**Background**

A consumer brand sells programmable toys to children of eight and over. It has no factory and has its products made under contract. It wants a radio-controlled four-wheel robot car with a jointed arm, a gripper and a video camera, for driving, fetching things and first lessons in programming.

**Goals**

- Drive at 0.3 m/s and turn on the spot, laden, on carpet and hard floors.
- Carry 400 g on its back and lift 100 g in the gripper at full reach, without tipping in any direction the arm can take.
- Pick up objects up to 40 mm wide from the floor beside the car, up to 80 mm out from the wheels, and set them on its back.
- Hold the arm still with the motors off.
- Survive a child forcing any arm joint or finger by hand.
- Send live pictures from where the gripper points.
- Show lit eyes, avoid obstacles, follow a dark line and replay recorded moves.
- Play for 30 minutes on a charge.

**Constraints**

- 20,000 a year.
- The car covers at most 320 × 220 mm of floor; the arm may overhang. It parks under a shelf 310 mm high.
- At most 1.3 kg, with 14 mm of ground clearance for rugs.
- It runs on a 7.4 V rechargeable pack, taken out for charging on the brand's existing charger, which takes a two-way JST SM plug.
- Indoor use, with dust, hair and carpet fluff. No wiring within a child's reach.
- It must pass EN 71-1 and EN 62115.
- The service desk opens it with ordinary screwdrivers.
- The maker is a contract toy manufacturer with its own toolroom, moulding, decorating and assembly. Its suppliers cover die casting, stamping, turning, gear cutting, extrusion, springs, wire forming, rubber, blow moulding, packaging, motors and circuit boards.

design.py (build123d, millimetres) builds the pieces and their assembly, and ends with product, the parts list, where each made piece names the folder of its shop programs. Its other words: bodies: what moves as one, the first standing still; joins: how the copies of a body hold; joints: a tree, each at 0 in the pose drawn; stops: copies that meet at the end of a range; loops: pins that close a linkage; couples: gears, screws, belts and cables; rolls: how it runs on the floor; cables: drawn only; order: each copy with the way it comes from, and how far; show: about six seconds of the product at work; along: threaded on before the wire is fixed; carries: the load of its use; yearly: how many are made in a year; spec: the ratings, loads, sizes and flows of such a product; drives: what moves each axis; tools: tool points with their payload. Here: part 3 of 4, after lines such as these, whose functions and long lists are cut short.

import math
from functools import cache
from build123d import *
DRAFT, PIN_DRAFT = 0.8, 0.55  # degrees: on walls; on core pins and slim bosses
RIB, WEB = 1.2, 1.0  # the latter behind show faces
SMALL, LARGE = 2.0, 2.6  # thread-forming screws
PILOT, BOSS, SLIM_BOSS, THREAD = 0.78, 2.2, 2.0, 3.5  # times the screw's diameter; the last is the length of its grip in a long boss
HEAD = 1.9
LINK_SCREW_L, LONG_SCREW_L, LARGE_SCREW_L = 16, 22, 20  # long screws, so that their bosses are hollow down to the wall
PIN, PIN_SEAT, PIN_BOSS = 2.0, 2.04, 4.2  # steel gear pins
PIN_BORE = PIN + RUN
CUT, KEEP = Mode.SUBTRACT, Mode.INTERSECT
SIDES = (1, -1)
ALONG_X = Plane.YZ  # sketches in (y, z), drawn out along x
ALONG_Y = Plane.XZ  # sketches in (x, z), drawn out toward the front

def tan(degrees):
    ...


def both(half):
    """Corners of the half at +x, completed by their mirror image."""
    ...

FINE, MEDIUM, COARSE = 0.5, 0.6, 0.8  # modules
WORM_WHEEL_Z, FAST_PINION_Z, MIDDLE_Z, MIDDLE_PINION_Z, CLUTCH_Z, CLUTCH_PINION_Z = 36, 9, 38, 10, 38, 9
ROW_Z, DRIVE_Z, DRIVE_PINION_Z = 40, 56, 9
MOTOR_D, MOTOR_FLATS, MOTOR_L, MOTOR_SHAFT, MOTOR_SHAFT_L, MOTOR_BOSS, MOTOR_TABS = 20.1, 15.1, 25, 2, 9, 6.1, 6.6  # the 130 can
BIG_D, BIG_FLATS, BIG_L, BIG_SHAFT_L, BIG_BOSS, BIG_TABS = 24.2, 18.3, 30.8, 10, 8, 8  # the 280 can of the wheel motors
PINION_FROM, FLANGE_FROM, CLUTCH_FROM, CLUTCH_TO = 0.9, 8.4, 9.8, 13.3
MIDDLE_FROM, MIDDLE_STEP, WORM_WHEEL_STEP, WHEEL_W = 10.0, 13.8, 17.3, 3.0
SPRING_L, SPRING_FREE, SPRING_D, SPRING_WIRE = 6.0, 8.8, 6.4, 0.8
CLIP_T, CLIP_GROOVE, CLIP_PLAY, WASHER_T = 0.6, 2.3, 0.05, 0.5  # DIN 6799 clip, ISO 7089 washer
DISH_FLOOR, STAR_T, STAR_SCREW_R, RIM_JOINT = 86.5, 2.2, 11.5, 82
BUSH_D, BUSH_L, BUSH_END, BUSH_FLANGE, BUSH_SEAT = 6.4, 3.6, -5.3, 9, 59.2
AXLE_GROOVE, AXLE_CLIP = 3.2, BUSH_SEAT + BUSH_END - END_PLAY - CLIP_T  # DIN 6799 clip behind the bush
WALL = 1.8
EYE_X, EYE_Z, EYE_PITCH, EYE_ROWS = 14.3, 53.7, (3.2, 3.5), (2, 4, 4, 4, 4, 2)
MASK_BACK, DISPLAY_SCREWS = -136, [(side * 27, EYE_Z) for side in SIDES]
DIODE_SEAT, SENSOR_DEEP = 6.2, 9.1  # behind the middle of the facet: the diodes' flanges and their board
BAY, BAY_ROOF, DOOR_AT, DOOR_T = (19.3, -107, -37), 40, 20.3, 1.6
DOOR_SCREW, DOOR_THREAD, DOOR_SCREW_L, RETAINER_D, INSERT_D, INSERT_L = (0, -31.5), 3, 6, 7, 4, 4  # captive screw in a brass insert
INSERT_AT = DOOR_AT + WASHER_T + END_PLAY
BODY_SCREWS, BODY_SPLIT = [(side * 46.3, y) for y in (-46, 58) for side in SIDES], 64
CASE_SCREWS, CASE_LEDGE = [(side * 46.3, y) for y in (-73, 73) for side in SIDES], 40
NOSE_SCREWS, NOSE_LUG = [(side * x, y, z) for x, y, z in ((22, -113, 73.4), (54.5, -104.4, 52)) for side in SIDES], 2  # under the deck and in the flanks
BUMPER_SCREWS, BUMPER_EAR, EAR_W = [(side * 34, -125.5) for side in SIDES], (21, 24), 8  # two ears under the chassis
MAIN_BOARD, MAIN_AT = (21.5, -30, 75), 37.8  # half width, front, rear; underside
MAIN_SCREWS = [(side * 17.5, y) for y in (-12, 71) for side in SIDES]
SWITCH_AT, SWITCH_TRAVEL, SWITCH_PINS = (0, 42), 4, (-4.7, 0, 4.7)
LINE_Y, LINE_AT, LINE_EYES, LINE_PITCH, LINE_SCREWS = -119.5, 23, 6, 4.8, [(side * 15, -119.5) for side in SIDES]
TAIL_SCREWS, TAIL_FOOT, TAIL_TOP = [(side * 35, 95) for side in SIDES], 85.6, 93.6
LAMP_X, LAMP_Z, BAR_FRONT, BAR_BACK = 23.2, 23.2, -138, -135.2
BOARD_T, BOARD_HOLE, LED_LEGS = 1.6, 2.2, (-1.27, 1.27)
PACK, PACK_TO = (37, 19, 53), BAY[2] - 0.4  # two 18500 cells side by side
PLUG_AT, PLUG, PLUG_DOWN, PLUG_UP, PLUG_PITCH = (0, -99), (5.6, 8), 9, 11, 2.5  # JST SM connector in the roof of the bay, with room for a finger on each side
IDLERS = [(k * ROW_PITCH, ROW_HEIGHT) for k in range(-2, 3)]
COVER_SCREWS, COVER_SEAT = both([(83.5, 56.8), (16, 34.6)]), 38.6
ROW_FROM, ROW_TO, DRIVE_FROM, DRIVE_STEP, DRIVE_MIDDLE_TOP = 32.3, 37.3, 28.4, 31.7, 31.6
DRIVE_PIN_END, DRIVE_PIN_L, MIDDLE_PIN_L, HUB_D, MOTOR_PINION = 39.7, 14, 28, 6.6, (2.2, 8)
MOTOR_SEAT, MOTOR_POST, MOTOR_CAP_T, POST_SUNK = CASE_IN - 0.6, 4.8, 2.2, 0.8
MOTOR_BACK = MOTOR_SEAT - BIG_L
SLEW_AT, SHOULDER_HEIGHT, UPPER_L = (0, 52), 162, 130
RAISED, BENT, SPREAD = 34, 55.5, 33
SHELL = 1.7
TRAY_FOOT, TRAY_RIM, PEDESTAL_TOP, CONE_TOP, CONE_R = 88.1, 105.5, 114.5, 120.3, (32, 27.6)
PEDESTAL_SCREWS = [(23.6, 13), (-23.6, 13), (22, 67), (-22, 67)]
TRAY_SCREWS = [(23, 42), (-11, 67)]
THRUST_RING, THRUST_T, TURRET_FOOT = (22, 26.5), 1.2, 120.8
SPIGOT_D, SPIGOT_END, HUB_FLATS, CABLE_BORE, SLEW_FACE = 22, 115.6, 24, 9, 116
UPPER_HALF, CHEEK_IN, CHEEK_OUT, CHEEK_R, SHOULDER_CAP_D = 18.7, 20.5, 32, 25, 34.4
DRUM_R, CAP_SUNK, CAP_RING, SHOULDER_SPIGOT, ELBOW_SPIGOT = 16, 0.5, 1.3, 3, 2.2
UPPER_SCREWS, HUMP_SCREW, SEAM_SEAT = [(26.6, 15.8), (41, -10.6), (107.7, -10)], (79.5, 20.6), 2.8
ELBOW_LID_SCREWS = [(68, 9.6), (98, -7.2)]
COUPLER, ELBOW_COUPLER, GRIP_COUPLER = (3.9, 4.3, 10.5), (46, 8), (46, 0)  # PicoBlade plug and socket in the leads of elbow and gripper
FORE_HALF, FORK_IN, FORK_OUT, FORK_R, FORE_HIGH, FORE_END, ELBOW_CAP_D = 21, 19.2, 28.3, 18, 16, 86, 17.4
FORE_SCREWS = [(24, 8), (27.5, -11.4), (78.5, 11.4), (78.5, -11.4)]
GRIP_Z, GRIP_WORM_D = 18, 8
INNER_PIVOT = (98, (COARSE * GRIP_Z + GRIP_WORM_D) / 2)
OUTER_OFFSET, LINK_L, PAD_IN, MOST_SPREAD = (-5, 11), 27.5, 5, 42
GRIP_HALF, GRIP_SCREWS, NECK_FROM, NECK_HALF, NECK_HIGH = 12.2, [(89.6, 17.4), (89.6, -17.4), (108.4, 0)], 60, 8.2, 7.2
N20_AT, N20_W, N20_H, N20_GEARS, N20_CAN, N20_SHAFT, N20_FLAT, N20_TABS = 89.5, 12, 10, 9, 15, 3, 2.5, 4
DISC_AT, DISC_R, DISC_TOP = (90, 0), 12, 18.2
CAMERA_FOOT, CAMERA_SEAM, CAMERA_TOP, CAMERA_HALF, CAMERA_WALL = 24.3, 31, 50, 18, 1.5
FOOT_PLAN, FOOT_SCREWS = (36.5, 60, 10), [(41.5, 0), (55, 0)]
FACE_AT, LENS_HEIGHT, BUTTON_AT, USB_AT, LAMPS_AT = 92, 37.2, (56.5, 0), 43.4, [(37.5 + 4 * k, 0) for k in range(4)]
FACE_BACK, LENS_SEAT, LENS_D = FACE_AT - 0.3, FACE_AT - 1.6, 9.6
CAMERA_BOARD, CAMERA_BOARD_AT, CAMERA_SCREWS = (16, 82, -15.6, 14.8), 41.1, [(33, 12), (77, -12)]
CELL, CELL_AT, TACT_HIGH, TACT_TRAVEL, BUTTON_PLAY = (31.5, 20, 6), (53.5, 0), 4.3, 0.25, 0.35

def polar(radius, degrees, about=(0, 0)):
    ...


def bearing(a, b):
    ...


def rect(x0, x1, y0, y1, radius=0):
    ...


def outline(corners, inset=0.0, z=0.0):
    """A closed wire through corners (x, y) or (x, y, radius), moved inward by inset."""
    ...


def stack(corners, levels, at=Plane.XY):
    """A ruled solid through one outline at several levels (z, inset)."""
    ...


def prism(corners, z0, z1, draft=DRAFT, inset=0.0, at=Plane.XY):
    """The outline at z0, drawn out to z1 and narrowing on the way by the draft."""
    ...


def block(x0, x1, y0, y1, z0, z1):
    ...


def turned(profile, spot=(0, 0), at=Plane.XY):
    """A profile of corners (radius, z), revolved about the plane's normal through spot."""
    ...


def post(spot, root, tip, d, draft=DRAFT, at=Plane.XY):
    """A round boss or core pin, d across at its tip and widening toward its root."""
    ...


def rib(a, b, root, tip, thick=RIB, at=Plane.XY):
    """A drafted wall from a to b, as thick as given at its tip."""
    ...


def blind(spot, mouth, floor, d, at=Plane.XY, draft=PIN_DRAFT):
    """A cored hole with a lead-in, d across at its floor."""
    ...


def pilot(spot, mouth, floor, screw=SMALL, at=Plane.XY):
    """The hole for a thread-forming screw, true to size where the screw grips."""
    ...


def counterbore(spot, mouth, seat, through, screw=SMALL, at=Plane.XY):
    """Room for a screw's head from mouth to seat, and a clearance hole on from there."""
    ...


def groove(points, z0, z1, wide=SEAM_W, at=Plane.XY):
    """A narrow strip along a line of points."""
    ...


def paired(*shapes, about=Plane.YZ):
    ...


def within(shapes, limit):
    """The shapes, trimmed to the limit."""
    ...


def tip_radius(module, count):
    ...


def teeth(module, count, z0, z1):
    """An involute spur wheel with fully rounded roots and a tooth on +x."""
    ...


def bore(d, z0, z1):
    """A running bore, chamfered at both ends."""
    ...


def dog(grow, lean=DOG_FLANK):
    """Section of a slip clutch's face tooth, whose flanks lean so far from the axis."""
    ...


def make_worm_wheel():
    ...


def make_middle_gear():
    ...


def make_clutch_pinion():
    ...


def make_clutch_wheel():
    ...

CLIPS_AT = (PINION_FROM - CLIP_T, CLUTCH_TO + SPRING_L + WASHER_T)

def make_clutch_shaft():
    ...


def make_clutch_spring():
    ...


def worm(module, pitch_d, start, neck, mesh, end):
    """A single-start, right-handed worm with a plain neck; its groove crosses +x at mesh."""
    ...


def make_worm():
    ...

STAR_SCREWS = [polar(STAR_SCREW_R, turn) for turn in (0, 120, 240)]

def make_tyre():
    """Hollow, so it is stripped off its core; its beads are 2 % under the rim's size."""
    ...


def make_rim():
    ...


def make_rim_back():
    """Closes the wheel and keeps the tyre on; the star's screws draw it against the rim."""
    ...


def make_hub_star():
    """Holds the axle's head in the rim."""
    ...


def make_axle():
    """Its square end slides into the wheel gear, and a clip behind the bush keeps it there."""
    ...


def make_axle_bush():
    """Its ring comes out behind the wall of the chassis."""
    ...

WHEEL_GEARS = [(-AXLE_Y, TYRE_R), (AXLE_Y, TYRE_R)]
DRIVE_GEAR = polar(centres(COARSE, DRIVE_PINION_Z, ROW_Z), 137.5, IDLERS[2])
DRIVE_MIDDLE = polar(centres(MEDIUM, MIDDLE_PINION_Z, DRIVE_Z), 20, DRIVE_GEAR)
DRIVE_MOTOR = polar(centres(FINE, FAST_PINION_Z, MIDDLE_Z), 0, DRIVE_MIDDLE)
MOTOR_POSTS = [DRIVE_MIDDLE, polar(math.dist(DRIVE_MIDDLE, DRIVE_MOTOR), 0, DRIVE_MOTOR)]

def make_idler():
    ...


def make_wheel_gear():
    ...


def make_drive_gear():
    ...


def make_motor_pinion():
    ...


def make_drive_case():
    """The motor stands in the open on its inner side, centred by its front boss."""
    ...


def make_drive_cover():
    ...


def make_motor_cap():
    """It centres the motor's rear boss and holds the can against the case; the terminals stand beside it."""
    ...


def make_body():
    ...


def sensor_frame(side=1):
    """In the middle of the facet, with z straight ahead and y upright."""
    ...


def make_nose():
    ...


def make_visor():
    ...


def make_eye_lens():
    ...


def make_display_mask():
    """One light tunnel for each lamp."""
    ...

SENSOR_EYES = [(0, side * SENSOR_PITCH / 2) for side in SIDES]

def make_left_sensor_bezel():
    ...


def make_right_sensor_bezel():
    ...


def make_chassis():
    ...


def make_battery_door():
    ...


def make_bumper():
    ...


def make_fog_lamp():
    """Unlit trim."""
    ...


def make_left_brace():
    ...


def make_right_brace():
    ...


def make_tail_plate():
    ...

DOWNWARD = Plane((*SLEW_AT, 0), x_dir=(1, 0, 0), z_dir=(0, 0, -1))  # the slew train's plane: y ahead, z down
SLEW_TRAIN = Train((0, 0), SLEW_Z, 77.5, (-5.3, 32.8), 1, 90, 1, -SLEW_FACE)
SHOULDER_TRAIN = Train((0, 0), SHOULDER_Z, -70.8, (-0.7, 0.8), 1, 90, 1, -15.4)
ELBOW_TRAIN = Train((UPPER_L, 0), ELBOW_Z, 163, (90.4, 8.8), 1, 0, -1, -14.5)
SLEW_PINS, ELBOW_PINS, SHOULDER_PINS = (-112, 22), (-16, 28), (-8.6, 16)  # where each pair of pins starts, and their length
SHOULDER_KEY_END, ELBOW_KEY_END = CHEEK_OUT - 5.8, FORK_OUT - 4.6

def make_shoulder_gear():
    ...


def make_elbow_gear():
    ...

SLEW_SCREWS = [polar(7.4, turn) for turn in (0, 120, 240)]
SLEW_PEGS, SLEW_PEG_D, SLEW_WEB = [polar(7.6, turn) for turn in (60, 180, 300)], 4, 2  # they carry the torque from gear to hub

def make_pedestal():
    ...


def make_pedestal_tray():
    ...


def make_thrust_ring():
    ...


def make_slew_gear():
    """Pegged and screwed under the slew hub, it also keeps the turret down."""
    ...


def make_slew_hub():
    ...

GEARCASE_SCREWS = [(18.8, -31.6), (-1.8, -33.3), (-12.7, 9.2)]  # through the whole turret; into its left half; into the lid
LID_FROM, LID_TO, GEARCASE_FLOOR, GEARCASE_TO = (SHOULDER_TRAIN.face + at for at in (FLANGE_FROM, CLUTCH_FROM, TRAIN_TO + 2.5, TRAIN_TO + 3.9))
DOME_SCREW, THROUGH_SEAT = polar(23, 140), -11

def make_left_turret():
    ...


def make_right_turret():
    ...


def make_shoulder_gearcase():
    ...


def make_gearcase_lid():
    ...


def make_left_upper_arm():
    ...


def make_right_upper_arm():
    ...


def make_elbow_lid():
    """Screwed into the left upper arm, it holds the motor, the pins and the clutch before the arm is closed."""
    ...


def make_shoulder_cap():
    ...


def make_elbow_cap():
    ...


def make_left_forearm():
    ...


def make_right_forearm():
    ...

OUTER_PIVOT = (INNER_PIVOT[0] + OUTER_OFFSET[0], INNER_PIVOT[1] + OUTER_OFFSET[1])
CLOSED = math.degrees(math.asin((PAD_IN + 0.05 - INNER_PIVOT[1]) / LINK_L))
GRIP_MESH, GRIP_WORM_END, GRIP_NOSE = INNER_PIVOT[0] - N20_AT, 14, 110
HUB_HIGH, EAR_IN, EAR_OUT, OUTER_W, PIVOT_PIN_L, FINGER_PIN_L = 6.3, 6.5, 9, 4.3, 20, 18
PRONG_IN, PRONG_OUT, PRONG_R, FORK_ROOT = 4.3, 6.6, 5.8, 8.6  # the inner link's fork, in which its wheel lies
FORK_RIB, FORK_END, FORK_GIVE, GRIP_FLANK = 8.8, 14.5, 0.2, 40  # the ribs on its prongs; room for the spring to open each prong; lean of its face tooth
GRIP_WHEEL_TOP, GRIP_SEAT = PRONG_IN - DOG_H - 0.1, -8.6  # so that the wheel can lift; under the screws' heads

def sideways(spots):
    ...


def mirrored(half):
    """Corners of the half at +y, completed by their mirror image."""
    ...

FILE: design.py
def grip_hull(side, inset):
    """Wings, tongue and disc, each chamfered along its top; tongue and disc are lower toward the front."""
    start = FORE_END + 0.15

    def tier(plan, high, edge):
        return stack(plan, [(0, inset), (side * (high - edge - inset / 2), inset + 0.3), (side * (high - inset), inset / 2 + 0.3 + edge)])

    wings = tier(mirrored([(start - 9, 25, 2), (90, 28.8, 3), (97, 28, 4), (109.5, 20.5, 3), (107.5, 9, 3), (GRIP_NOSE + 2, 5, 3)]), GRIP_HALF, 1.1)
    tongue = tier(mirrored([(start - 9, 18.8), (107, 18, 17)]), FORE_HIGH - 0.6, 2)
    disc = tier(mirrored([(start - 9, DISC_R + 0.3), (DISC_AT[0] + DISC_R, DISC_R, DISC_R - 0.5)]), DISC_TOP, 1.4)
    slope = prism([(start + inset, 0), (start + inset + 0.5, side * 20), (90, side * (DISC_TOP + 0.3 - inset)), (116, side * (GRIP_HALF + 0.4 - inset)), (116, 0)], -40, 40, 0, at=ALONG_Y)
    neck = prism(rect(NECK_FROM, 92, -NECK_HALF, NECK_HALF, 2), 0, side * (NECK_HIGH - inset), DRAFT, inset)
    return (wings.fuse(tongue, disc) & slope).fuse(neck).solid()


def link_ports(side):
    """Where the links leave the housing; the rear edge stops the outer link when the fingers are open."""
    heel = polar(OUTER_W / 2 + 0.02, MOST_SPREAD + 90, OUTER_PIVOT)
    return paired(prism([polar(17, MOST_SPREAD, heel), heel, (FORE_END + 2.8, 20), (104, 5.2), (120, 5.2), (120, 35)], -side, side * (EAR_OUT + 0.3)), about=Plane.XZ)


def lead_notch(side):
    return prism(rect(NECK_FROM - 2, NECK_FROM + 3, -5, 5), -side, side * 1.6)


def grip_half(side):
    pivots = [(spot, side * (high + 0.15)) for pivot, high in ((INNER_PIVOT, PRONG_OUT + FORK_GIVE), (OUTER_PIVOT, HUB_HIGH)) for spot in sideways([pivot])]
    worm_end = N20_AT + GRIP_WORM_END
    with BuildPart() as half:
        add([grip_hull(side, 0), prism(rect(FORE_END - SHELL - 1.6, FORE_END - SHELL - 0.15, -11.5, 11.5), 0, side * (NECK_HIGH - 0.05))])  # with the collar that the forearm traps
        add([grip_hull(side, SHELL), *link_ports(side), lead_notch(side)], mode=CUT)
        inner = [post(spot, side * 17, face, 4.6) for spot, face in pivots]
        inner += [post(spot, side * 17, 0, BOSS * SMALL - 0.2, PIN_DRAFT) for spot in GRIP_SCREWS] + [post(spot, -17, GRIP_SEAT + 1.5, 6.6) for spot in GRIP_SCREWS if side < 0]
        inner += [rib((x, -w), (x, w), side * 18, 0) for x, w in ((N20_AT + 0.65, 3.5), (N20_AT - 14, 7.5), (N20_AT - 24.75, 7.5), (worm_end + 0.85, 4.6))]
        inner += [rib((FORE_END + 1, y), (N20_AT - 0.3, y), side * 18, 0, 1.8) for y in (-N20_W / 2 - 0.3, N20_W / 2 + 0.3)]  # hold the corners of the gearbox
        inner += [rib((worm_end + 0.85, 0), GRIP_SCREWS[2], side * 18, 0, 1.4)]  # carries the worm's thrust to the front screw and wall
        inner += [rib((FORE_END, y), (x, y), side * 17, 0, WEB) for x, y in GRIP_SCREWS[:2]]
        add(within(inner, grip_hull(side, 0.8)))
        add(prism(rect(N20_AT - 24.02, N20_AT + 0.02, -N20_W / 2 - 0.08, N20_W / 2 + 0.08), 0, side * (N20_H / 2 + 0.02), 0.55), mode=CUT)
        add([post((0, 0), x0, x1, d, 0, ALONG_X) for x0, x1, d in ((N20_AT - 1, N20_AT + 2, 4.3), (worm_end - 0.5, worm_end + 2, 3.6))], mode=CUT)
        add(prism(rect(N20_AT - 27, N20_AT - 23, -4.7, 4.7), -side, side * 2.8), mode=CUT)  # past the terminals
        add([blind(spot, face, side * (PIVOT_PIN_L / 2 + 0.1), PIN_SEAT) for spot, face in pivots] + [post(spot, side * PRONG_OUT, side * (GRIP_HALF + 0.4), 1.5) for spot in sideways([INNER_PIVOT])], mode=CUT)
        add([pilot(spot, 0, GRIP_HALF - 1.5) for spot in GRIP_SCREWS] if side > 0 else [hole for spot in GRIP_SCREWS for hole in (counterbore(spot, -17, GRIP_SEAT, GRIP_SEAT), post(spot, GRIP_SEAT, 0, SMALL + 0.2, PIN_DRAFT))], mode=CUT)
        add([groove([(x, -15), (x, 15)], side * (DISC_TOP - 0.4 - 0.227 * (x - 91)), side * 20, 0.9) for x in (91, 94, 97)], mode=CUT)
    return half.part


def make_gripper_top():
    return grip_half(1)


def make_gripper_bottom():
    return grip_half(-1)


def make_grip_worm():
    with BuildPart() as part:
        add(worm(COARSE, GRIP_WORM_D, 1.6, 3.2, GRIP_MESH, GRIP_WORM_END))
        add(post((0, 0), GRIP_WORM_END - 0.1, GRIP_WORM_END + 1.9, 3.45, 0))
        add(blind((0, 0), 1.6, 11, N20_SHAFT, draft=0) & block(-3, 3, -3, N20_FLAT - N20_SHAFT / 2 + 0.02, 0, 12), mode=CUT)  # D bore
    return part.part


def bar(length, wide, high, x0=0.0):
    """A link's round-ended body, drafted both ways from its middle plane."""
    corners = rect(x0 - wide / 2, length + wide / 2, -wide / 2, wide / 2, wide / 2)
    return stack(corners, [(-high, high * tan(DRAFT)), (0, 0), (high, high * tan(DRAFT))])


def link_eye(x, d=5.6):
    return turned([(0, -HUB_HIGH), (d / 2 - 0.1, -HUB_HIGH), (d / 2, 0), (d / 2 - 0.1, HUB_HIGH), (0, HUB_HIGH)], (x, 0))


def link_bores(high=HUB_HIGH):
    return [blind((x, 0), side * mouth, 0, PIN_BORE) for x, mouth in ((0, high), (LINK_L, HUB_HIGH)) for side in SIDES]


def fork_gap():
    """The room for the grip wheel, with one face tooth along its floor."""
    gap = prism(both([(PRONG_IN + 0.02, -PRONG_R - 1), (PRONG_IN, FORK_ROOT, 1)]), -8, 8, 0, at=Plane((0, 0, 0), x_dir=(0, 0, 1), z_dir=(0, 1, 0)))
    return gap - Pos(0, 0, -PRONG_IN) * prism(dog(0, GRIP_FLANK), -PRONG_R - 2, FORK_ROOT + 1, 0, at=ALONG_X)


def make_inner_link():
    """Along x; turned over, the left one is the right one. A rib on each prong carries the clutch spring's force into the root."""
    prongs = mirrored([(-PRONG_R, -PRONG_R, PRONG_R - 0.1), (3.5, -PRONG_R, 5), (FORK_END - 2.5, -1.8)])
    side_view = mirrored([(-8, PRONG_OUT), (2.6, PRONG_OUT), (4, FORK_RIB), (FORK_END - 2.5, FORK_RIB), (FORK_END, 3.5), (35, 3.5)])
    with BuildPart() as link:
        add([bar(LINK_L, 4.1, FORK_RIB), stack(prongs, [(-PRONG_OUT, 0.1), (0, 0), (PRONG_OUT, 0.1)])])
        add(prism(side_view, -8, 8, 0, at=ALONG_Y), mode=KEEP)
        add(link_eye(LINK_L))
        add([fork_gap(), *link_bores(PRONG_OUT)], mode=CUT)
    return link.part


def make_grip_wheel():
    """A clutch spring presses one of its two grooves onto the link's tooth: a finger that is forced with about 10 N lifts it out.
    The link turns less than a right angle, so it drops back into the same groove; the other groove sets the teeth half a pitch on, for the other finger."""
    top, floor = GRIP_WHEEL_TOP, PRONG_IN - SPRING_L
    with BuildPart() as wheel:
        add([teeth(COARSE, GRIP_Z, -top, top), post((0, 0), -top, -PRONG_IN, 2 * PRONG_R)])  # the grooves lie in a hub, so that both hold alike
        add([Pos(0, 0, -PRONG_IN) * Rot(0, 0, turn) * prism(dog(0.04, GRIP_FLANK), -10, 10, 0, at=ALONG_X) for turn in (0, 90)], mode=CUT)
        add(turned([(2.1, top), (SPRING_D / 2 + 0.18, top), (SPRING_D / 2 + 0.1, floor), (2.18, floor)]), mode=CUT)
        add(bore(PIN_BORE, -PRONG_IN, top), mode=CUT)
    return wheel.part


def make_outer_link():
    wheel = polar(math.hypot(*OUTER_OFFSET), bearing(OUTER_OFFSET, (0, 0)) - CLOSED)
    with BuildPart() as link:
        add([bar(LINK_L, 4.2, HUB_HIGH - 0.1), link_eye(0), link_eye(LINK_L), bar(14, OUTER_W, EAR_OUT, 5.6)])
        add([post(wheel, side * (EAR_OUT + 1), 0, 2 * tip_radius(COARSE, GRIP_Z) + 0.5) for side in SIDES], mode=CUT)  # clears the grip wheel when the fingers are shut
        add(link_bores(), mode=CUT)
    return link.part


TANG_FROM, PAD_L = 5.2, 22.5


def pad_body():
    """The tapered outside of a fingertip: a flat jaw and a bevelled back."""
    def section(t):
        shoulder, back, high, crest = 4.5 - 5.5 * t, 10 - 7 * t, 7.8 - 2.6 * t, 4.8 - 1.2 * t
        corners = [(-PAD_IN, -high), (shoulder, 0.2 - high), (back, -crest), (back, crest), (shoulder, high - 0.2), (-PAD_IN, high)]
        return ALONG_X * outline(corners, z=TANG_FROM + t * PAD_L)

    tip = TANG_FROM + PAD_L
    return Solid.make_loft([section(0), section(1)], ruled=True) & prism([(0, -6), (tip, -6), (tip - 0.3, -2), (tip - 3.4, 5), (0, 40)], -9, 9, 0)


def pad_panel():
    """The raised field on the back of a fingertip."""
    def section(t):
        back, crest = 10 - 7 * t, 4 - 1.2 * t
        return ALONG_X * outline([(back - 0.5, -crest), (back + 0.6, 0.4 - crest), (back + 0.6, crest - 0.4), (back - 0.5, crest)], z=TANG_FROM + t * PAD_L)

    return Solid.make_loft([section(0.06), section(0.8)], ruled=True)


def clevis_gap():
    """The pocket of the knuckle, open to the rear and toward the other finger."""
    return prism([(-14, -9), (TANG_FROM - 1.7, -9), (TANG_FROM - 1.7, 8.7), (-3.3, 13.6), (-3.4, 17.8), (-14, 18)], -7, 7, 0) & prism(rect(-12, 19, -EAR_IN - 0.15, EAR_IN + 0.15), -14, TANG_FROM, 0.55, at=ALONG_X)


def tang(grow):
    """The stiff core of the fingertip, tapered for its pad and crowned for draft."""
    def section(x, back, high):
        corners = [(-2.8, 0), (-2.74, high), (back - 0.06, high), (back, 0), (back - 0.06, -high), (-2.74, -high)]
        return ALONG_X * outline([(y + 0.012 * (x - TANG_FROM), z) for y, z in corners], -grow, x)

    return Solid.make_loft([section(TANG_FROM - 0.5, 7.4, 3.2), section(TANG_FROM + 16 + grow, 2.4, 2.5)], ruled=True)


def make_finger():
    """The left one, with its inner pin on the origin; turned over, it is the right one."""
    knuckle = [(-3.2, -3.6, 3), (TANG_FROM, -3.6, 0.5), (TANG_FROM, 9.8, 1), (-4.6, 16.6, 4), (-9.6, 11, 3.3)]
    with BuildPart() as finger:
        add(stack(knuckle, [(-EAR_OUT, 0.13), (0, 0), (EAR_OUT, 0.13)]))
        add([clevis_gap(), *paired(prism([(-3, EAR_OUT), (8, EAR_OUT), (8, 7.4)], -20, 20, 0, at=ALONG_Y), about=Plane.XY)], mode=CUT)
        add(tang(0))
        add([prism([(TANG_FROM + 1, -1.4), (TANG_FROM + 13.5, -1.4), (TANG_FROM + 13.5, 1.3), (TANG_FROM + 1, 5.4)], side * 7, side * 0.9) for side in SIDES], mode=CUT)
        add([post(spot, -EAR_OUT, EAR_OUT, PIN - 0.06, 0) for spot in ((0, 0), OUTER_OFFSET)], mode=CUT)
    return finger.part


def make_finger_pad():
    field = prism(mirrored([(TANG_FROM + 1.2, 6.7), (TANG_FROM + PAD_L - 1.4, 4.4)]), PAD_IN + 1, PAD_IN - 0.3, 0, at=ALONG_Y)
    with BuildPart() as pad:
        add([pad_body(), pad_panel()])
        add(tang(0.03), mode=CUT)
        for slant in SIDES:  # diamond grip
            add(within([groove([(x, -9 * slant), (x + 18, 9 * slant)], 4, 7, 0.6, ALONG_Y) for x in range(-8, 23, 3)], field), mode=CUT)
    return pad.part


# ================================================================ Camera
def camera_hull(inset):
    side = [(6.5, 22), (14, CAMERA_TOP, 2.5), (110, CAMERA_TOP), (110, 22)]
    section = both([(CAMERA_HALF + 0.1, 10), (CAMERA_HALF - 0.4, CAMERA_TOP + 0.01, 3)])
    return prism(section, 0, 120, 0, inset, ALONG_X) & prism(side, -30, 30, 0, inset, ALONG_Y)


def below_camera_shell():
    return prism([(-10, CAMERA_SEAM), (94.8, CAMERA_SEAM), (99.6, 40), (100, 70), (130, 70), (130, 10), (-10, 10)], -40, 40, 0, at=ALONG_Y)


def face_window(grow):
    """The black face, in (y, z)."""
    return rect(-13.4 - grow, 13.4 + grow, LENS_HEIGHT - 9.6 - grow, LENS_HEIGHT + 9.6 + grow, 2.2 + grow)

def face_notch(height):
    """The opening for the face in a front wall, a little wider at the seam for draft."""
    z = LENS_HEIGHT + math.copysign(9.7, height - CAMERA_SEAM)
    return prism(both([(13.75, CAMERA_SEAM + math.copysign(0.1, CAMERA_SEAM - height)), (13.5, z, 2.3)]), FACE_AT, FACE_AT + 5, 0, at=ALONG_X)


def camera_ports():
    """A vent hole on the left, and on the right the opening for the USB-C socket, whose mouth lies 0.4 under the face."""
    board_top = CAMERA_BOARD_AT + BOARD_T
    return post((35.5, 42.8), -15.8, -19, 1.4, 0, ALONG_Y), prism(rect(USB_AT - 4.8, USB_AT + 4.8, board_top - 0.3, board_top + 3.6, 0.9), 15.8, 19, 0, at=ALONG_Y)


def make_camera_shell():
    under, board_top = CAMERA_TOP - CAMERA_WALL, CAMERA_BOARD_AT + BOARD_T
    left, right = -CAMERA_HALF + 0.33, CAMERA_HALF - 0.33  # the sides, along the side view's normal
    with BuildPart() as shell:
        add(camera_hull(0) - camera_hull(CAMERA_WALL))
        add(below_camera_shell(), mode=CUT)
        inner = [post(spot, under + 0.3, board_top, BOSS * SMALL - 0.2) for spot in CAMERA_SCREWS] + [rib((FACE_BACK - 0.7, -17.4), (FACE_BACK - 0.7, 17.4), under + 0.3, under - 2.4)]
        inner += [rib((FACE_AT + 1.75, -17.6), (FACE_AT + 1.75, 17.6), under + 0.3, CAMERA_SEAM, 1) - face_notch(CAMERA_TOP)]
        add(within(inner, camera_hull(0.7)))
        add([pilot(spot, board_top, under + 0.3) for spot in CAMERA_SCREWS] + [post(spot, under - 1, CAMERA_TOP, 1.3, 0) for spot in LAMPS_AT], mode=CUT)
        add(prism(rect(BUTTON_AT[0] - 3.4, BUTTON_AT[0] + 3.4, -2.9, 2.9, 2.8), under - 1, CAMERA_TOP, 0), mode=CUT)
        add([groove([(x, -15), (x, 15)], CAMERA_TOP - 0.3, 55) for x in (27, 96)], mode=CUT)
        for face, out in ((left, -1), (right, 1)):
            add([groove(line, face - out * 0.3, face + out, at=ALONG_Y) for line in ([(20.7, CAMERA_SEAM - 1), (26.3, 46.8)], [(96, 46.8), (95.6, 40.5), (91, CAMERA_SEAM - 1)])], mode=CUT)
        add([prism(rect(x, x + 2.9, 34, 43.4), left - 1, left + 0.6, 10, at=ALONG_Y) for x in (40 + 3.8 * k for k in range(6))], mode=CUT)  # grille
        add([groove([(65.6, 32.4), (65, 45.2), (32, 45.2), (28.6, 32.4), (64.6, 32.4)], left + 0.3, left - 1, at=ALONG_Y), *camera_ports()], mode=CUT)
    return shell.part


def camera_tub(inset):
    section = both([(17.5, CAMERA_SEAM + 3), (17, CAMERA_FOOT, 2.6)])
    return prism(section, 0, 100, 0, inset, ALONG_X) & prism(rect(10, FACE_AT + 2.6, -20, 20), CAMERA_SEAM, CAMERA_FOOT, 1, inset)


def base_steps():
    """The rear of each side is stepped back under the shell."""
    return paired(prism(rect(5, 27, 16.9, 19), CAMERA_SEAM + 1, CAMERA_SEAM - 2.8, 0), about=Plane.XZ)


def make_camera_base():
    floor = CAMERA_FOOT + CAMERA_WALL
    with BuildPart() as base:
        add(camera_tub(0))
        add([camera_tub(CAMERA_WALL), face_notch(CAMERA_FOOT), *base_steps()], mode=CUT)
        add([groove([(x, -7), (x, 7)], CAMERA_FOOT - 1, CAMERA_FOOT + 0.4, 1) for x in range(68, 84, 3)], mode=CUT)  # ribbed field underneath
        add([rib((x, y), (x, math.copysign(16.4, y)), floor - 0.3, CAMERA_SEAM - 0.1, 5) for x, y in CAMERA_SCREWS])
        add([post(spot, floor - 0.3, CAMERA_BOARD_AT, 6.8) for spot in CAMERA_SCREWS] + [post(spot, floor - 0.3, CAMERA_SEAM, BOSS * SMALL) for spot in FOOT_SCREWS])
        add([rib((FACE_BACK - 0.7, -12), (FACE_BACK - 0.7, 12), floor - 0.3, floor + 2), *(rib((x, -9), (x, 9), floor - 0.3, CAMERA_SEAM) for x in (48, 65))])
        add([counterbore(spot, CAMERA_FOOT, CAMERA_BOARD_AT - 1.6, CAMERA_BOARD_AT) for spot in CAMERA_SCREWS] + [pilot(spot, CAMERA_FOOT, CAMERA_SEAM - 1.1) for spot in FOOT_SCREWS], mode=CUT)
    return base.part


def make_camera_face():
    """In (y, z) with its own z ahead."""
    front, lens = FACE_AT + 3.2, (0, LENS_HEIGHT)
    with BuildPart() as face:
        add(prism(rect(-15, 15, CAMERA_FOOT + CAMERA_WALL + 0.05, CAMERA_TOP - CAMERA_WALL - 0.05, 2), FACE_BACK, FACE_AT + 0.95))
        add(stack(face_window(0), [(FACE_AT, 0), (front - 0.5, 0.03), (front, 0.5)]))
        add(prism(face_window(-1.4), FACE_BACK, front - 1.5), mode=CUT)
        add(turned([(0, front - 1.4), (8, front - 1.4), (6.3, FACE_AT + 0.2), (6.2, LENS_SEAT), (0, LENS_SEAT)], lens))
        add(turned([(0, front), (7.6, front), (5.8, front - 1.6), (LENS_D / 2 + 0.08, front - 1.6), (LENS_D / 2 + 0.08, LENS_SEAT + 0.3), (LENS_D / 2 + 0.35, LENS_SEAT), (0, LENS_SEAT)], lens), mode=CUT)
    return face.part


def make_camera_button():
    under = CAMERA_TOP - CAMERA_WALL
    with BuildPart() as button:
        add(stack(rect(-3.25, 3.25, -2.75, 2.75, 2.65), [(under - 0.5, 0), (CAMERA_TOP + 0.3, 0.03), (CAMERA_TOP + 0.7, 0.5)]))
        add(prism(rect(-4.3, 4.3, -3.8, 3.8, 3.5), under - BUTTON_PLAY, CAMERA_BOARD_AT + BOARD_T + TACT_HIGH))
    return button.part


def make_camera_foot():
    (x0, x1, half), top = FOOT_PLAN, FORE_HIGH - SHELL - 0.2
    with BuildPart() as foot:
        add([prism(rect(x0, x1, -half, half, 1.5), top, CAMERA_FOOT), prism(rect(x0 - 1, x1 + 1, -half - 3, half + 3, 2), top - 1.45, top)])
        add(prism(rect(x0, x1, -half, half, 2.5), top - 1.45, CAMERA_FOOT - 1.5, inset=1.5), mode=CUT)
        add([groove([(x1 - 4, side * (half - 0.5)), (x1 - 4, side * (half + 1))], CAMERA_FOOT - 2.8, CAMERA_FOOT, 1) for side in SIDES], mode=CUT)  # slits
        add([post(spot, CAMERA_FOOT - 2, CAMERA_FOOT, SMALL + 0.3, 0) for spot in FOOT_SCREWS], mode=CUT)
    return foot.part


# ================================================================ Bare boards
MAIN_OUTLINE = rect(-MAIN_BOARD[0], MAIN_BOARD[0], *MAIN_BOARD[1:], 2)
DISPLAY_OUTLINE = rect(-31, 31, EYE_Z - 13, EYE_Z + 13, 2)
LINE_OUTLINE = rect(-19, 19, LINE_Y - 6.5, LINE_Y + 8.5, 2)
SENSOR_OUTLINE = rect(-4.8, 4.8, -8.5, 8.5, 1)
CAMERA_OUTLINE = rect(*CAMERA_BOARD, 2)
MAIN_SOCKETS = {"battery": (-15.5, 30), "face": (-14, 2), "line": (15, 1), "left": (16.5, 36), "right": (8.5, 36), "slew": (11, 65), "shoulder": (3.7, 65), "elbow": (-3.7, 65), "grip": (-11, 65)}
DISPLAY_SOCKET, SENSOR_SOCKETS, LINE_SOCKET = (0, EYE_Z - 9.2), [(side * 26.5, EYE_Z + 8) for side in SIDES], (0, LINE_Y + 5)
LENS_SOCKET, CELL_PADS, CELL_LEADS = (75.5, 2), (67.5, -12.4), (-3, 0, 3)  # plus, minus, thermistor
SWITCH_HOLES = [(SWITCH_AT[0] + x, SWITCH_AT[1]) for x in SWITCH_PINS]


def bare_board(corners, screws, legs=(), leg_d=0.9):
    with BuildPart() as board:
        add(prism(corners, 0, BOARD_T, 0))
        add([post(spot, 0, BOARD_T, BOARD_HOLE, 0) for spot in screws] + [post(spot, 0, BOARD_T, leg_d, 0) for spot in legs], mode=CUT)
    return board.part


def make_main_board():
    return bare_board(MAIN_OUTLINE, MAIN_SCREWS, SWITCH_HOLES, 1.6)


def make_display_board():
    return bare_board(DISPLAY_OUTLINE, DISPLAY_SCREWS)


def make_line_board():
    return bare_board(LINE_OUTLINE, LINE_SCREWS)


def make_sensor_board():
    return bare_board(SENSOR_OUTLINE, [], [(x, y) for _, y in SENSOR_EYES for x in LED_LEGS])


def make_camera_board():
    return bare_board(CAMERA_OUTLINE, CAMERA_SCREWS)


# ================================================================ Bought parts
UP_FROM, DOWN_FROM = (Align.CENTER, Align.CENTER, Align.MIN), (Align.CENTER, Align.CENTER, Align.MAX)


def can(d, flats, z0, z1):
    """A motor's flattened can."""
    return post((0, 0), z0, z1, d, 0) & block(-d, d, -flats / 2, flats / 2, z0, z1)


def motor_can(d, flats, length, end_cap, boss, bosses, tabs, tab_length):
    """bosses: their length in front and behind."""
    with BuildPart() as motor:
        add(can(d, flats, 0, end_cap - length))
        fillet(motor.faces().sort_by(Axis.Z)[-1].edges(), 0.9)
        add([can(d - 1, flats - 1, end_cap - length, -length), post((0, 0), bosses[0], -length - bosses[1], boss, 0)])
        add(post((0, 0), bosses[0], -2.6, MOTOR_SHAFT + 0.04, 0), mode=CUT)
        with Locations(*((side * tabs, 0, -length) for side in SIDES)):
            Box(0.4, 2, tab_length, align=DOWN_FROM)
    return motor.part


def motor_shaft(length):
    with BuildPart() as shaft:
        add(post((0, 0), -2.5, length, MOTOR_SHAFT, 0))
        chamfer(shaft.edges().group_by(Axis.Z)[-1], 0.2)
    return shaft.part


def make_motor_can():
    return motor_can(MOTOR_D, MOTOR_FLATS, MOTOR_L, 5, MOTOR_BOSS, (1.6, 1.5), MOTOR_TABS, 3)


def make_motor_shaft():
    return motor_shaft(MOTOR_SHAFT_L)


def make_wheel_motor():
    return motor_can(BIG_D, BIG_FLATS, BIG_L, 6, BIG_BOSS, (2, 1.75), BIG_TABS, 3.5)


def make_wheel_motor_shaft():
    return motor_shaft(BIG_SHAFT_L)


def make_grip_motor():
    end = -N20_GEARS - N20_CAN
    with BuildPart() as motor:
        add([block(-N20_W / 2, N20_W / 2, -N20_H / 2, N20_H / 2, z0, z1) for z0, z1 in ((-1.5, 0), (-N20_GEARS, 1 - N20_GEARS))])  # gearbox plates
        add([post((side * (N20_W / 2 - 1.1), side * (1.1 - N20_H / 2)), -0.5, 0.5 - N20_GEARS, 2, 0) for side in SIDES])
        add([post((-1.8, -1.8), 0.8 - N20_GEARS, 4 - N20_GEARS, 5.8, 0), post((0, 0), 0, 0.8, 4, 0), can(N20_W, N20_H, -N20_GEARS, end), post((0, 0), end, end - 1, 5, 0)])
        add([post((0, 0), 2, -2, N20_SHAFT + 0.06, 0), *(post((side * 4.5, 0), 2, -2, 1.6, 0) for side in SIDES)], mode=CUT)
        with Locations(*((side * N20_TABS, 0, end) for side in SIDES)):
            Box(0.4, 1.8, 3, align=DOWN_FROM)
    return motor.part


def make_grip_motor_shaft():
    with BuildPart() as shaft:
        add([post((0, 0), -4.5, 10, N20_SHAFT, 0), post((0, 0), -4.5, -1.7, 7.4, 0)])
        add(block(-2, 2, N20_FLAT - N20_SHAFT / 2, 3, 1, 11), mode=CUT)
    return shaft.part


def make_switch():
    with BuildPart() as switch:
        add([block(-6.15, 6.15, -3.25, 3.25, 0, 1), block(-6.35, 6.35, -3.45, 3.45, 0.8, 8)])
        add(block(-4.1, 4.1, -1.6, 1.6, 7, 9), mode=CUT)
        with Locations(*((x, 0, -1.2) for x in SWITCH_PINS)):
            Box(1.2, 0.4, 4)
    return switch.part


def make_switch_lever():
    with BuildPart() as lever:
        with Locations((-SWITCH_TRAVEL / 2, 0, 7.05)):
            Box(4, 3, 4.95, align=UP_FROM)
    return lever.part


def make_tact_switch():
    with BuildPart() as switch:
        add([block(-3, 3, -3, 3, 0, 3.1), block(-2.85, 2.85, -2.85, 2.85, 3.1, 3.5), *(block(-4.5, 4.5, y - 0.35, y + 0.35, 0, 0.3) for y in (-2.25, 2.25))])
        add(post((0, 0), 2.2, 4, 3.7, 0), mode=CUT)
    return switch.part


def make_tact_plunger():
    with BuildPart() as plunger:
        add(post((0, 0), 2.7, TACT_HIGH, 3.5, 0))
        chamfer(plunger.faces().sort_by(Axis.Z)[-1].edges(), 0.15)
    return plunger.part


def make_battery():
    with BuildPart() as pack:
        with BuildSketch():
            SlotOverall(*PACK[:2])
        extrude(amount=PACK[2])
    return pack.part


def make_battery_connector():
    x, y = PLUG[0] / 2, PLUG[1] / 2
    wing = [(y - 1.2, PLUG_UP), (y - 0.4, PLUG_UP), (y + 0.6, WALL + 0.05), (y, WALL + 0.05), (y - 0.85, PLUG_UP - 2), (y - 1.2, PLUG_UP - 2)]
    with BuildPart() as connector:
        add([block(-x, x, -y, y, -PLUG_DOWN, 1.2), block(-x - 1, x + 1, -y - 1, y + 1, -1, 0), block(-x, x, 1.2 - y, y - 1.2, 0, PLUG_UP)])
        add(paired(prism(wing, -1.5, 1.5, 0, at=ALONG_X), about=Plane.XZ))
    return connector.part


def make_coupler():
    with BuildPart() as coupler:
        Box(*COUPLER)
        with Locations((COUPLER[0] / 2, 0, COUPLER[2] / 2 - 1.5)):
            Box(1.2, 2.4, 3, mode=CUT)
    return coupler.part


def make_camera_cell():
    with BuildPart() as cell:
        Box(*CELL, align=UP_FROM)
        fillet(cell.edges().filter_by(Axis.X), 1.8)
    return cell.part


def make_lens_module():
    with BuildPart() as module:
        add([turned([(0, 0), (LENS_D / 2, 0), (LENS_D / 2, 3.3), (3.4, 3.3), (3.4, 2.7), (1.8, 3.3, 7), (0, 3.3)]), block(-5.5, 5.5, -5.5, 5.5, -3.2, 0)])
    return module.part


def make_diode():
    with BuildPart() as diode:
        add(turned([(0, 0), (1.9, 0), (1.9, 1), (1.5, 1), (1.5, 5.16, 1.49), (0, 5.16)]))
        with Locations(*((x, 0, 0) for x in LED_LEGS)):
            Box(0.5, 0.5, 4, align=DOWN_FROM)
    return diode.part


@cache
def make_screw(d, length):
    """A thread-forming pan-head screw with a cross recess."""
    r, high = HEAD * d / 2, 0.83 * d
    with BuildPart() as screw:
        add(turned([(0, -length), (0.1 * d, -length), (d / 2, 0.8 * d - length), (d / 2, 0), (r, 0), (r, 0.58 * high), (0.68 * r, high), (0, high)]))
        with Locations((0, 0, high)):
            Box(d, 0.2 * d, 0.4 * d, align=DOWN_FROM, mode=CUT)
            Box(0.2 * d, d, 0.4 * d, align=DOWN_FROM, mode=CUT)
    return screw.part


@cache
def make_pin(length):
    with BuildPart() as pin:
        Cylinder(PIN / 2, length, align=UP_FROM)
        chamfer(pin.edges().filter_by(GeomType.CIRCLE), 0.2)
    return pin.part


def clip(outer, groove_d, mouth):
    with BuildPart() as part:
        with BuildSketch():
            Circle(outer / 2)
            Circle(groove_d / 2, mode=CUT)
            Rectangle(outer, mouth, align=(Align.MIN, Align.CENTER), mode=CUT)
        extrude(amount=CLIP_T)
    return part.part


def make_clip():
    return clip(6, CLIP_GROOVE, 1.94)


def make_axle_clip():
    return clip(7, AXLE_GROOVE, 2.7)


def sleeve(outer, inner, length):
    with BuildPart() as part:
        with BuildSketch():
            Circle(outer / 2)
            Circle(inner / 2, mode=CUT)
        extrude(amount=length)
    return part.part


def make_washer():
    return sleeve(7, 3.2, WASHER_T)


def make_screw_retainer():
    return sleeve(RETAINER_D, DOOR_THREAD, WASHER_T)


def make_door_insert():
    return sleeve(INSERT_D, DOOR_THREAD, -INSERT_L)


def make_door_screw():
    r = DOOR_THREAD / 2
    with BuildPart() as screw:
        add(turned([(0, -DOOR_SCREW_L), (r - 0.35, -DOOR_SCREW_L), (r, 0.35 - DOOR_SCREW_L), (r, 0), (2.8, 0), (2.8, 1.1), (1.6, 2.4), (0, 2.4)]))
        with Locations((0, 0, 2.4)):
            Box(3, 0.6, 1.4, align=DOWN_FROM, mode=CUT)
            Box(0.6, 3, 1.4, align=DOWN_FROM, mode=CUT)
    return screw.part


# ================================================================ Where everything stands
def at(spot, z=0.0, turn=0.0):
    return Location((*spot, z), (0, 0, turn))


def screwed(frame, spots, z, head=1):
    """Screws whose heads lie toward the frame's +z (1) or -z (-1)."""
    return [frame * at(spot, z) * (OVER if head < 0 else WORLD) for spot in spots]


def meshing(turn, centre, count, other, other_count):
    """How far a wheel stands turned to mesh with one that is turned by turn."""
    toward = bearing(centre, other)
    return (toward + 180 + 180 / other_count - (turn - toward) * count / other_count) % (360 / other_count)


WORLD, OVER = Location(), Rot(180, 0, 0)
FACING = ALONG_Y.location
FLANKS = [ALONG_X.location, Rot(0, 0, 180) * ALONG_X.location]  # left, right
TURRET = Plane((*SLEW_AT, SHOULDER_HEIGHT), x_dir=(0, -1, 0), z_dir=(-1, 0, 0)).location
UPPER = TURRET * Rot(0, 0, RAISED)
FORE = UPPER * at((UPPER_L, 0), 0, -BENT)
PLAN = FORE * Rot(-90, 0, 0)
SLEW = at(SLEW_AT, 0, -90)
SENSORS = [sensor_frame(side).location for side in SIDES]

ROW = [WHEEL_GEARS[0], *IDLERS, WHEEL_GEARS[1]]
ROW_TURNS = [0.0]
for first, second in zip(ROW, ROW[1:]):
    ROW_TURNS.append(meshing(ROW_TURNS[-1], first, ROW_Z, second, ROW_Z))
DRIVE_TURN = meshing(ROW_TURNS[3], IDLERS[2], ROW_Z, DRIVE_GEAR, DRIVE_PINION_Z)
MIDDLE_TURN = meshing(DRIVE_TURN, DRIVE_GEAR, DRIVE_Z, DRIVE_MIDDLE, MIDDLE_PINION_Z)
ROTOR_TURN = meshing(MIDDLE_TURN, DRIVE_MIDDLE, MIDDLE_Z, DRIVE_MOTOR, FAST_PINION_Z)
WHEELS = [face * at(ROW[k], 0, ROW_TURNS[k]) for face in FLANKS for k in (0, -1)]  # left front, left rear, right rear, right front
AXLE_CLIPS = [face * at(spot, AXLE_CLIP, -90) for face in FLANKS for spot in WHEEL_GEARS]
DRIVE_MOTORS = [face * at(DRIVE_MOTOR, MOTOR_SEAT, 90) for face in FLANKS]
DRIVE_ROTORS = [face * at(DRIVE_MOTOR, MOTOR_SEAT, ROTOR_TURN) for face in FLANKS]
DRIVE_MIDDLES = [face * at(DRIVE_MIDDLE, DRIVE_MIDDLE_TOP + MIDDLE_FROM, MIDDLE_TURN) * OVER for face in FLANKS]
DRIVE_GEARS = [face * at(DRIVE_GEAR, 0, DRIVE_TURN) for face in FLANKS]
IDLER_PLACES = [face * at(spot, 0, turn) for face in FLANKS for spot, turn in zip(IDLERS, ROW_TURNS[1:])]


def train_places(train, frame, turn, lying):
    """Clutch, middle gear, worm wheel, motor and worm of a train whose last gear is turned by turn."""
    clutch = meshing(turn, train.output, train.count, train.clutch, CLUTCH_PINION_Z)
    middle = meshing(clutch, train.clutch, CLUTCH_Z, train.middle, MIDDLE_PINION_Z)
    wheel = meshing(middle, train.middle, MIDDLE_Z, train.worm_wheel, FAST_PINION_Z)
    thread = train.worm_side * WORM_WHEEL_Z * (wheel - bearing(train.worm_wheel, train.mesh)) + 90 + 90 * train.worm_side
    motor = frame * train.motor.location * ALONG_X.location
    wheels = [frame * at(spot, train.face, angle) for spot, angle in ((train.clutch, clutch), (train.middle, middle), (train.worm_wheel, wheel))]
    return *wheels, motor * Rot(0, 0, 0 if lying else 90), motor * Rot(0, 0, thread)


TRAINS = [(SLEW_TRAIN, DOWNWARD.location, 0, True), (SHOULDER_TRAIN, TURRET, RAISED, False), (ELBOW_TRAIN, UPPER, -BENT, False)]
CLUTCHES, MIDDLES, WORM_WHEELS, ARM_MOTORS, WORMS = zip(*(train_places(*train) for train in TRAINS))
HANDS = [PLAN, PLAN * OVER]  # left, right
KNUCKLE = polar(LINK_L, SPREAD, INNER_PIVOT)
FINGERS = [hand * at(KNUCKLE) for hand in HANDS]
GRIP_MOTOR = PLAN * ALONG_X.location * Pos(0, 0, N20_AT)
GRIP_ROTOR = GRIP_MOTOR * Rot(0, 0, -GRIP_Z * ((SPREAD + 90) % (360 / GRIP_Z)))
INNER_LINKS = [hand * at(INNER_PIVOT, 0, SPREAD) * OVER for hand in HANDS]  # this way up, the closing worm presses each wheel onto its face tooth
COUPLERS = [UPPER * at(ELBOW_COUPLER), FORE * at(GRIP_COUPLER, -1) * Rot(0, -90, 0)]
SWITCH, TACT = at(SWITCH_AT, MAIN_AT) * OVER, PLAN * at(BUTTON_AT, CAMERA_BOARD_AT + BOARD_T, 90)


def train_pins(k, start):
    train, frame, *_ = TRAINS[k]
    return [frame * at(spot, start) for spot in (train.worm_wheel, train.middle)]


PINS = {  # name: length, places
    "Row pin": (DRIVE_PIN_L, [face * at(spot, DRIVE_PIN_END - DRIVE_PIN_L) for face in FLANKS for spot in (*IDLERS, DRIVE_GEAR)]),
    "Middle pin": (MIDDLE_PIN_L, [face * at(DRIVE_MIDDLE, DRIVE_PIN_END - MIDDLE_PIN_L) for face in FLANKS]),
    "Slew pin": (SLEW_PINS[1], train_pins(0, SLEW_PINS[0])),
    "Shoulder pin": (SHOULDER_PINS[1], train_pins(1, SHOULDER_PINS[0])),
    "Elbow pin": (ELBOW_PINS[1], train_pins(2, ELBOW_PINS[0])),
    "Pivot pin": (PIVOT_PIN_L, [PLAN * at(spot, -PIVOT_PIN_L / 2) for spot in sideways([INNER_PIVOT, OUTER_PIVOT])]),
    "Finger pin": (FINGER_PIN_L, [finger * at(spot, -FINGER_PIN_L / 2) for finger in FINGERS for spot in ((0, 0), OUTER_OFFSET)]),
}
SCREWS = {  # name: diameter, length, places
    "Star screw": (SMALL, 12, [place for wheel in WHEELS for place in screwed(wheel, STAR_SCREWS, DISH_FLOOR + 1)]),
    "Cover screw": (SMALL, 8, [place for face in FLANKS for place in screwed(face, COVER_SCREWS, COVER_SEAT)]),
    "Motor screw": (SMALL, LINK_SCREW_L, [place for face in FLANKS for place in screwed(face, MOTOR_POSTS, MOTOR_BACK - MOTOR_CAP_T, -1)]),
    "Case screw": (LARGE, 10, screwed(WORLD, CASE_SCREWS, CASE_LEDGE + 2.1)),
    "Body screw": (LARGE, LARGE_SCREW_L, screwed(WORLD, BODY_SCREWS, BODY_SPLIT - 3, -1)),
    "Board screw": (SMALL, 6, screwed(WORLD, MAIN_SCREWS, MAIN_AT + BOARD_T)),
    "Line screw": (SMALL, 6, screwed(WORLD, LINE_SCREWS, LINE_AT + BOARD_T)),
    "Nose screw": (SMALL, LONG_SCREW_L, [place for x, y, z in NOSE_SCREWS for place in screwed(FACING, [(x, z)], -y - NOSE_LUG - 0.06, -1)]),
    "Bumper screw": (SMALL, 8, screwed(WORLD, BUMPER_SCREWS, BUMPER_EAR[0] + 0.08, -1)),
    "Display screw": (SMALL, 8, screwed(FACING, DISPLAY_SCREWS, -MASK_BACK - BOARD_T, -1)),
    "Tail screw": (SMALL, 8, screwed(WORLD, TAIL_SCREWS, TAIL_FOOT - 3, -1)),
    "Pedestal screw": (LARGE, LARGE_SCREW_L, screwed(WORLD, PEDESTAL_SCREWS, TRAY_FOOT - 3.2, -1)),
    "Tray screw": (SMALL, LONG_SCREW_L, screwed(WORLD, TRAY_SCREWS, TRAY_FOOT + 2.6, -1)),
    "Slew screw": (SMALL, 8, screwed(SLEW, SLEW_SCREWS, SPIGOT_END - SLEW_WEB, -1)),
    "Through screw": (SMALL, 25, screwed(TURRET, GEARCASE_SCREWS[:1], THROUGH_SEAT, -1)),
    "Gearcase screw": (SMALL, 22, screwed(TURRET, GEARCASE_SCREWS[1:2], GEARCASE_TO)),
    "Lid screw": (SMALL, 14, screwed(TURRET, GEARCASE_SCREWS[2:], GEARCASE_TO)),
    "Shell screw": (SMALL, 8, screwed(TURRET, [DOME_SCREW], 2.6) + screwed(UPPER, [HUMP_SCREW], SEAM_SEAT)),
    "Link screw": (SMALL, LINK_SCREW_L, screwed(UPPER, UPPER_SCREWS, SEAM_SEAT) + screwed(FORE, FORE_SCREWS, SEAM_SEAT)),
    "Elbow lid screw": (SMALL, LINK_SCREW_L, screwed(UPPER, ELBOW_LID_SCREWS, SEAM_SEAT)),
    "Hub screw": (LARGE, 8, screwed(UPPER, [(0, 0)], -SHOULDER_KEY_END - 1.4, -1) + screwed(FORE, [(0, 0)], -ELBOW_KEY_END - 1.4, -1)),
    "Gripper screw": (SMALL, LINK_SCREW_L, screwed(PLAN, GRIP_SCREWS, GRIP_SEAT, -1)),
    "Camera screw": (SMALL, 8, screwed(PLAN, CAMERA_SCREWS, CAMERA_BOARD_AT - 1.6, -1)),
    "Foot screw": (SMALL, 6, screwed(PLAN, FOOT_SCREWS, CAMERA_FOOT - 1.5, -1)),
}


def copies(piece, places):
    return [place * piece for place in places]


def pins(name):
    return copies(make_pin(PINS[name][0]), PINS[name][1])


def screws(name):
    return copies(make_screw(*SCREWS[name][:2]), SCREWS[name][2])


if __name__ == "__main__":
    assembly = Compound(children=[
        WORLD * make_chassis(),  # Chassis-1
        WORLD * make_body(),  # Body-1
        WORLD * make_nose(),  # Nose-1
        WORLD * make_visor(),  # Visor-1
        WORLD * make_eye_lens(),  # Eye lens-1
        WORLD * make_display_mask(),  # Display mask-1
        FACING * Pos(0, 0, -MASK_BACK - BOARD_T) * make_display_board(),  # Display board-1
        SENSORS[0] * make_left_sensor_bezel(),  # Left sensor bezel-1
        SENSORS[1] * make_right_sensor_bezel(),  # Right sensor bezel-1
        *copies(make_sensor_board(), [place * Pos(0, 0, -SENSOR_DEEP - BOARD_T) for place in SENSORS]),  # Sensor board
        *copies(make_diode(), [place * at(SENSOR_EYES[0], -DIODE_SEAT - 1) for place in SENSORS]),  # Infrared LED
        *copies(make_diode(), [place * at(SENSOR_EYES[1], -DIODE_SEAT - 1) for place in SENSORS]),  # Phototransistor
        WORLD * make_bumper(),  # Bumper-1
        *copies(make_fog_lamp(), [FACING * at((side * LAMP_X, LAMP_Z), -BAR_FRONT - 0.8) for side in SIDES]),  # Fog lamp
        ALONG_X.location * make_left_brace(),  # Left brace-1
        ALONG_X.location * make_right_brace(),  # Right brace-1
        WORLD * make_tail_plate(),  # Tail plate-1
        WORLD * make_battery_door(),  # Battery door-1
        at(DOOR_SCREW, INSERT_AT) * OVER * make_door_insert(),  # Door insert-1
        at(DOOR_SCREW, DOOR_AT) * make_screw_retainer(),  # Screw retainer-1
        at(DOOR_SCREW, DOOR_AT - DOOR_T) * OVER * make_door_screw(),  # Door screw-1
        FACING * at((0, DOOR_AT + PACK[1] / 2), -PACK_TO) * make_battery(),  # Battery-1
        at(PLUG_AT, BAY_ROOF) * make_battery_connector(),  # Battery connector-1
        Pos(0, 0, MAIN_AT) * make_main_board(),  # Main board-1
        Pos(0, 0, LINE_AT) * make_line_board(),  # Line board-1
        SWITCH * make_switch(),  # Switch-1
        SWITCH * make_switch_lever(),  # Switch lever-1
        *copies(make_tyre(), WHEELS),  # Tyre
        *copies(make_rim(), WHEELS),  # Rim
        *copies(make_rim_back(), WHEELS),  # Rim back
        *copies(make_hub_star(), WHEELS),  # Hub star
        *copies(make_axle(), WHEELS),  # Axle
        *copies(make_axle_bush(), [wheel * Pos(0, 0, BUSH_SEAT) for wheel in WHEELS]),  # Axle bush
        *copies(make_axle_clip(), AXLE_CLIPS),  # Axle clip
        *copies(make_wheel_gear(), WHEELS),  # Wheel gear
        *copies(make_drive_case(), FLANKS),  # Drive case
        *copies(make_drive_cover(), FLANKS),  # Drive cover
        *copies(make_idler(), IDLER_PLACES),  # Idler
        *copies(make_drive_gear(), DRIVE_GEARS),  # Drive gear
        *copies(make_motor_pinion(), DRIVE_ROTORS),  # Motor pinion
        *copies(make_middle_gear(), [*MIDDLES, *DRIVE_MIDDLES]),  # Middle gear
        *copies(make_wheel_motor(), DRIVE_MOTORS),  # Wheel motor
        *copies(make_wheel_motor_shaft(), DRIVE_ROTORS),  # Wheel motor shaft
        *copies(make_motor_cap(), FLANKS),  # Motor cap
        *copies(make_motor_can(), ARM_MOTORS),  # Motor
        *copies(make_motor_shaft(), WORMS),  # Motor shaft
        *copies(make_worm(), WORMS),  # Worm
        *copies(make_worm_wheel(), WORM_WHEELS),  # Worm wheel
        *copies(make_clutch_shaft(), CLUTCHES),  # Clutch shaft
        *copies(make_clutch_pinion(), CLUTCHES),  # Clutch pinion
        *copies(make_clutch_wheel(), CLUTCHES),  # Clutch wheel
        *copies(make_clutch_spring(), [place * Pos(0, 0, CLUTCH_TO) for place in CLUTCHES] + [link * Pos(0, 0, PRONG_IN - SPRING_L) for link in INNER_LINKS]),  # Clutch spring
        *copies(make_washer(), [place * Pos(0, 0, CLUTCH_TO + SPRING_L) for place in CLUTCHES]),  # Clutch washer
        *copies(make_clip(), [place * Pos(0, 0, z) for place in CLUTCHES for z in CLIPS_AT]),  # Clutch clip
        WORLD * make_pedestal(),  # Pedestal-1
        WORLD * make_pedestal_tray(),  # Pedestal tray-1
        SLEW * Pos(0, 0, TURRET_FOOT - THRUST_T) * make_thrust_ring(),  # Thrust ring-1
        SLEW * make_slew_gear(),  # Slew gear-1
        SLEW * make_slew_hub(),  # Slew hub-1
        TURRET * make_left_turret(),  # Left turret-1
        TURRET * make_right_turret(),  # Right turret-1
        TURRET * make_shoulder_gearcase(),  # Shoulder gearcase-1
        TURRET * make_gearcase_lid(),  # Gearcase lid-1
        UPPER * make_shoulder_gear(),  # Shoulder gear-1
        UPPER * make_left_upper_arm(),  # Left upper arm-1
        UPPER * make_right_upper_arm(),  # Right upper arm-1
        UPPER * make_elbow_lid(),  # Elbow lid-1

        *copies(make_coupler(), COUPLERS),  # Lead coupler
        *copies(make_shoulder_cap(), [UPPER * turn * Pos(0, 0, CHEEK_OUT - CAP_SUNK) for turn in (OVER, WORLD)]),  # Shoulder cap
        FORE * make_elbow_gear(),  # Elbow gear-1
        FORE * make_left_forearm(),  # Left forearm-1
        FORE * make_right_forearm(),  # Right forearm-1
        *copies(make_elbow_cap(), [FORE * turn * Pos(0, 0, FORK_OUT - CAP_SUNK) for turn in (OVER, WORLD)]),  # Elbow cap
        PLAN * make_gripper_top(),  # Gripper top-1
        PLAN * make_gripper_bottom(),  # Gripper bottom-1
        GRIP_MOTOR * make_grip_motor(),  # Grip motor-1
        GRIP_ROTOR * make_grip_motor_shaft(),  # Grip motor shaft-1
        GRIP_ROTOR * make_grip_worm(),  # Grip worm-1
        *copies(make_inner_link(), INNER_LINKS),  # Inner link
        *copies(make_grip_wheel(), [link * Rot(0, 0, turn) for link, turn in zip(INNER_LINKS, (0, 90))]),  # Grip wheel
        *copies(make_outer_link(), [hand * at(OUTER_PIVOT, 0, SPREAD) for hand in HANDS]),  # Outer link
        *copies(make_finger(), FINGERS),  # Finger
        *copies(make_finger_pad(), FINGERS),  # Finger pad
        PLAN * make_camera_foot(),  # Camera foot-1
        PLAN * make_camera_base(),  # Camera base-1
        PLAN * make_camera_shell(),  # Camera shell-1
        PLAN * ALONG_X.location * make_camera_face(),  # Camera face-1
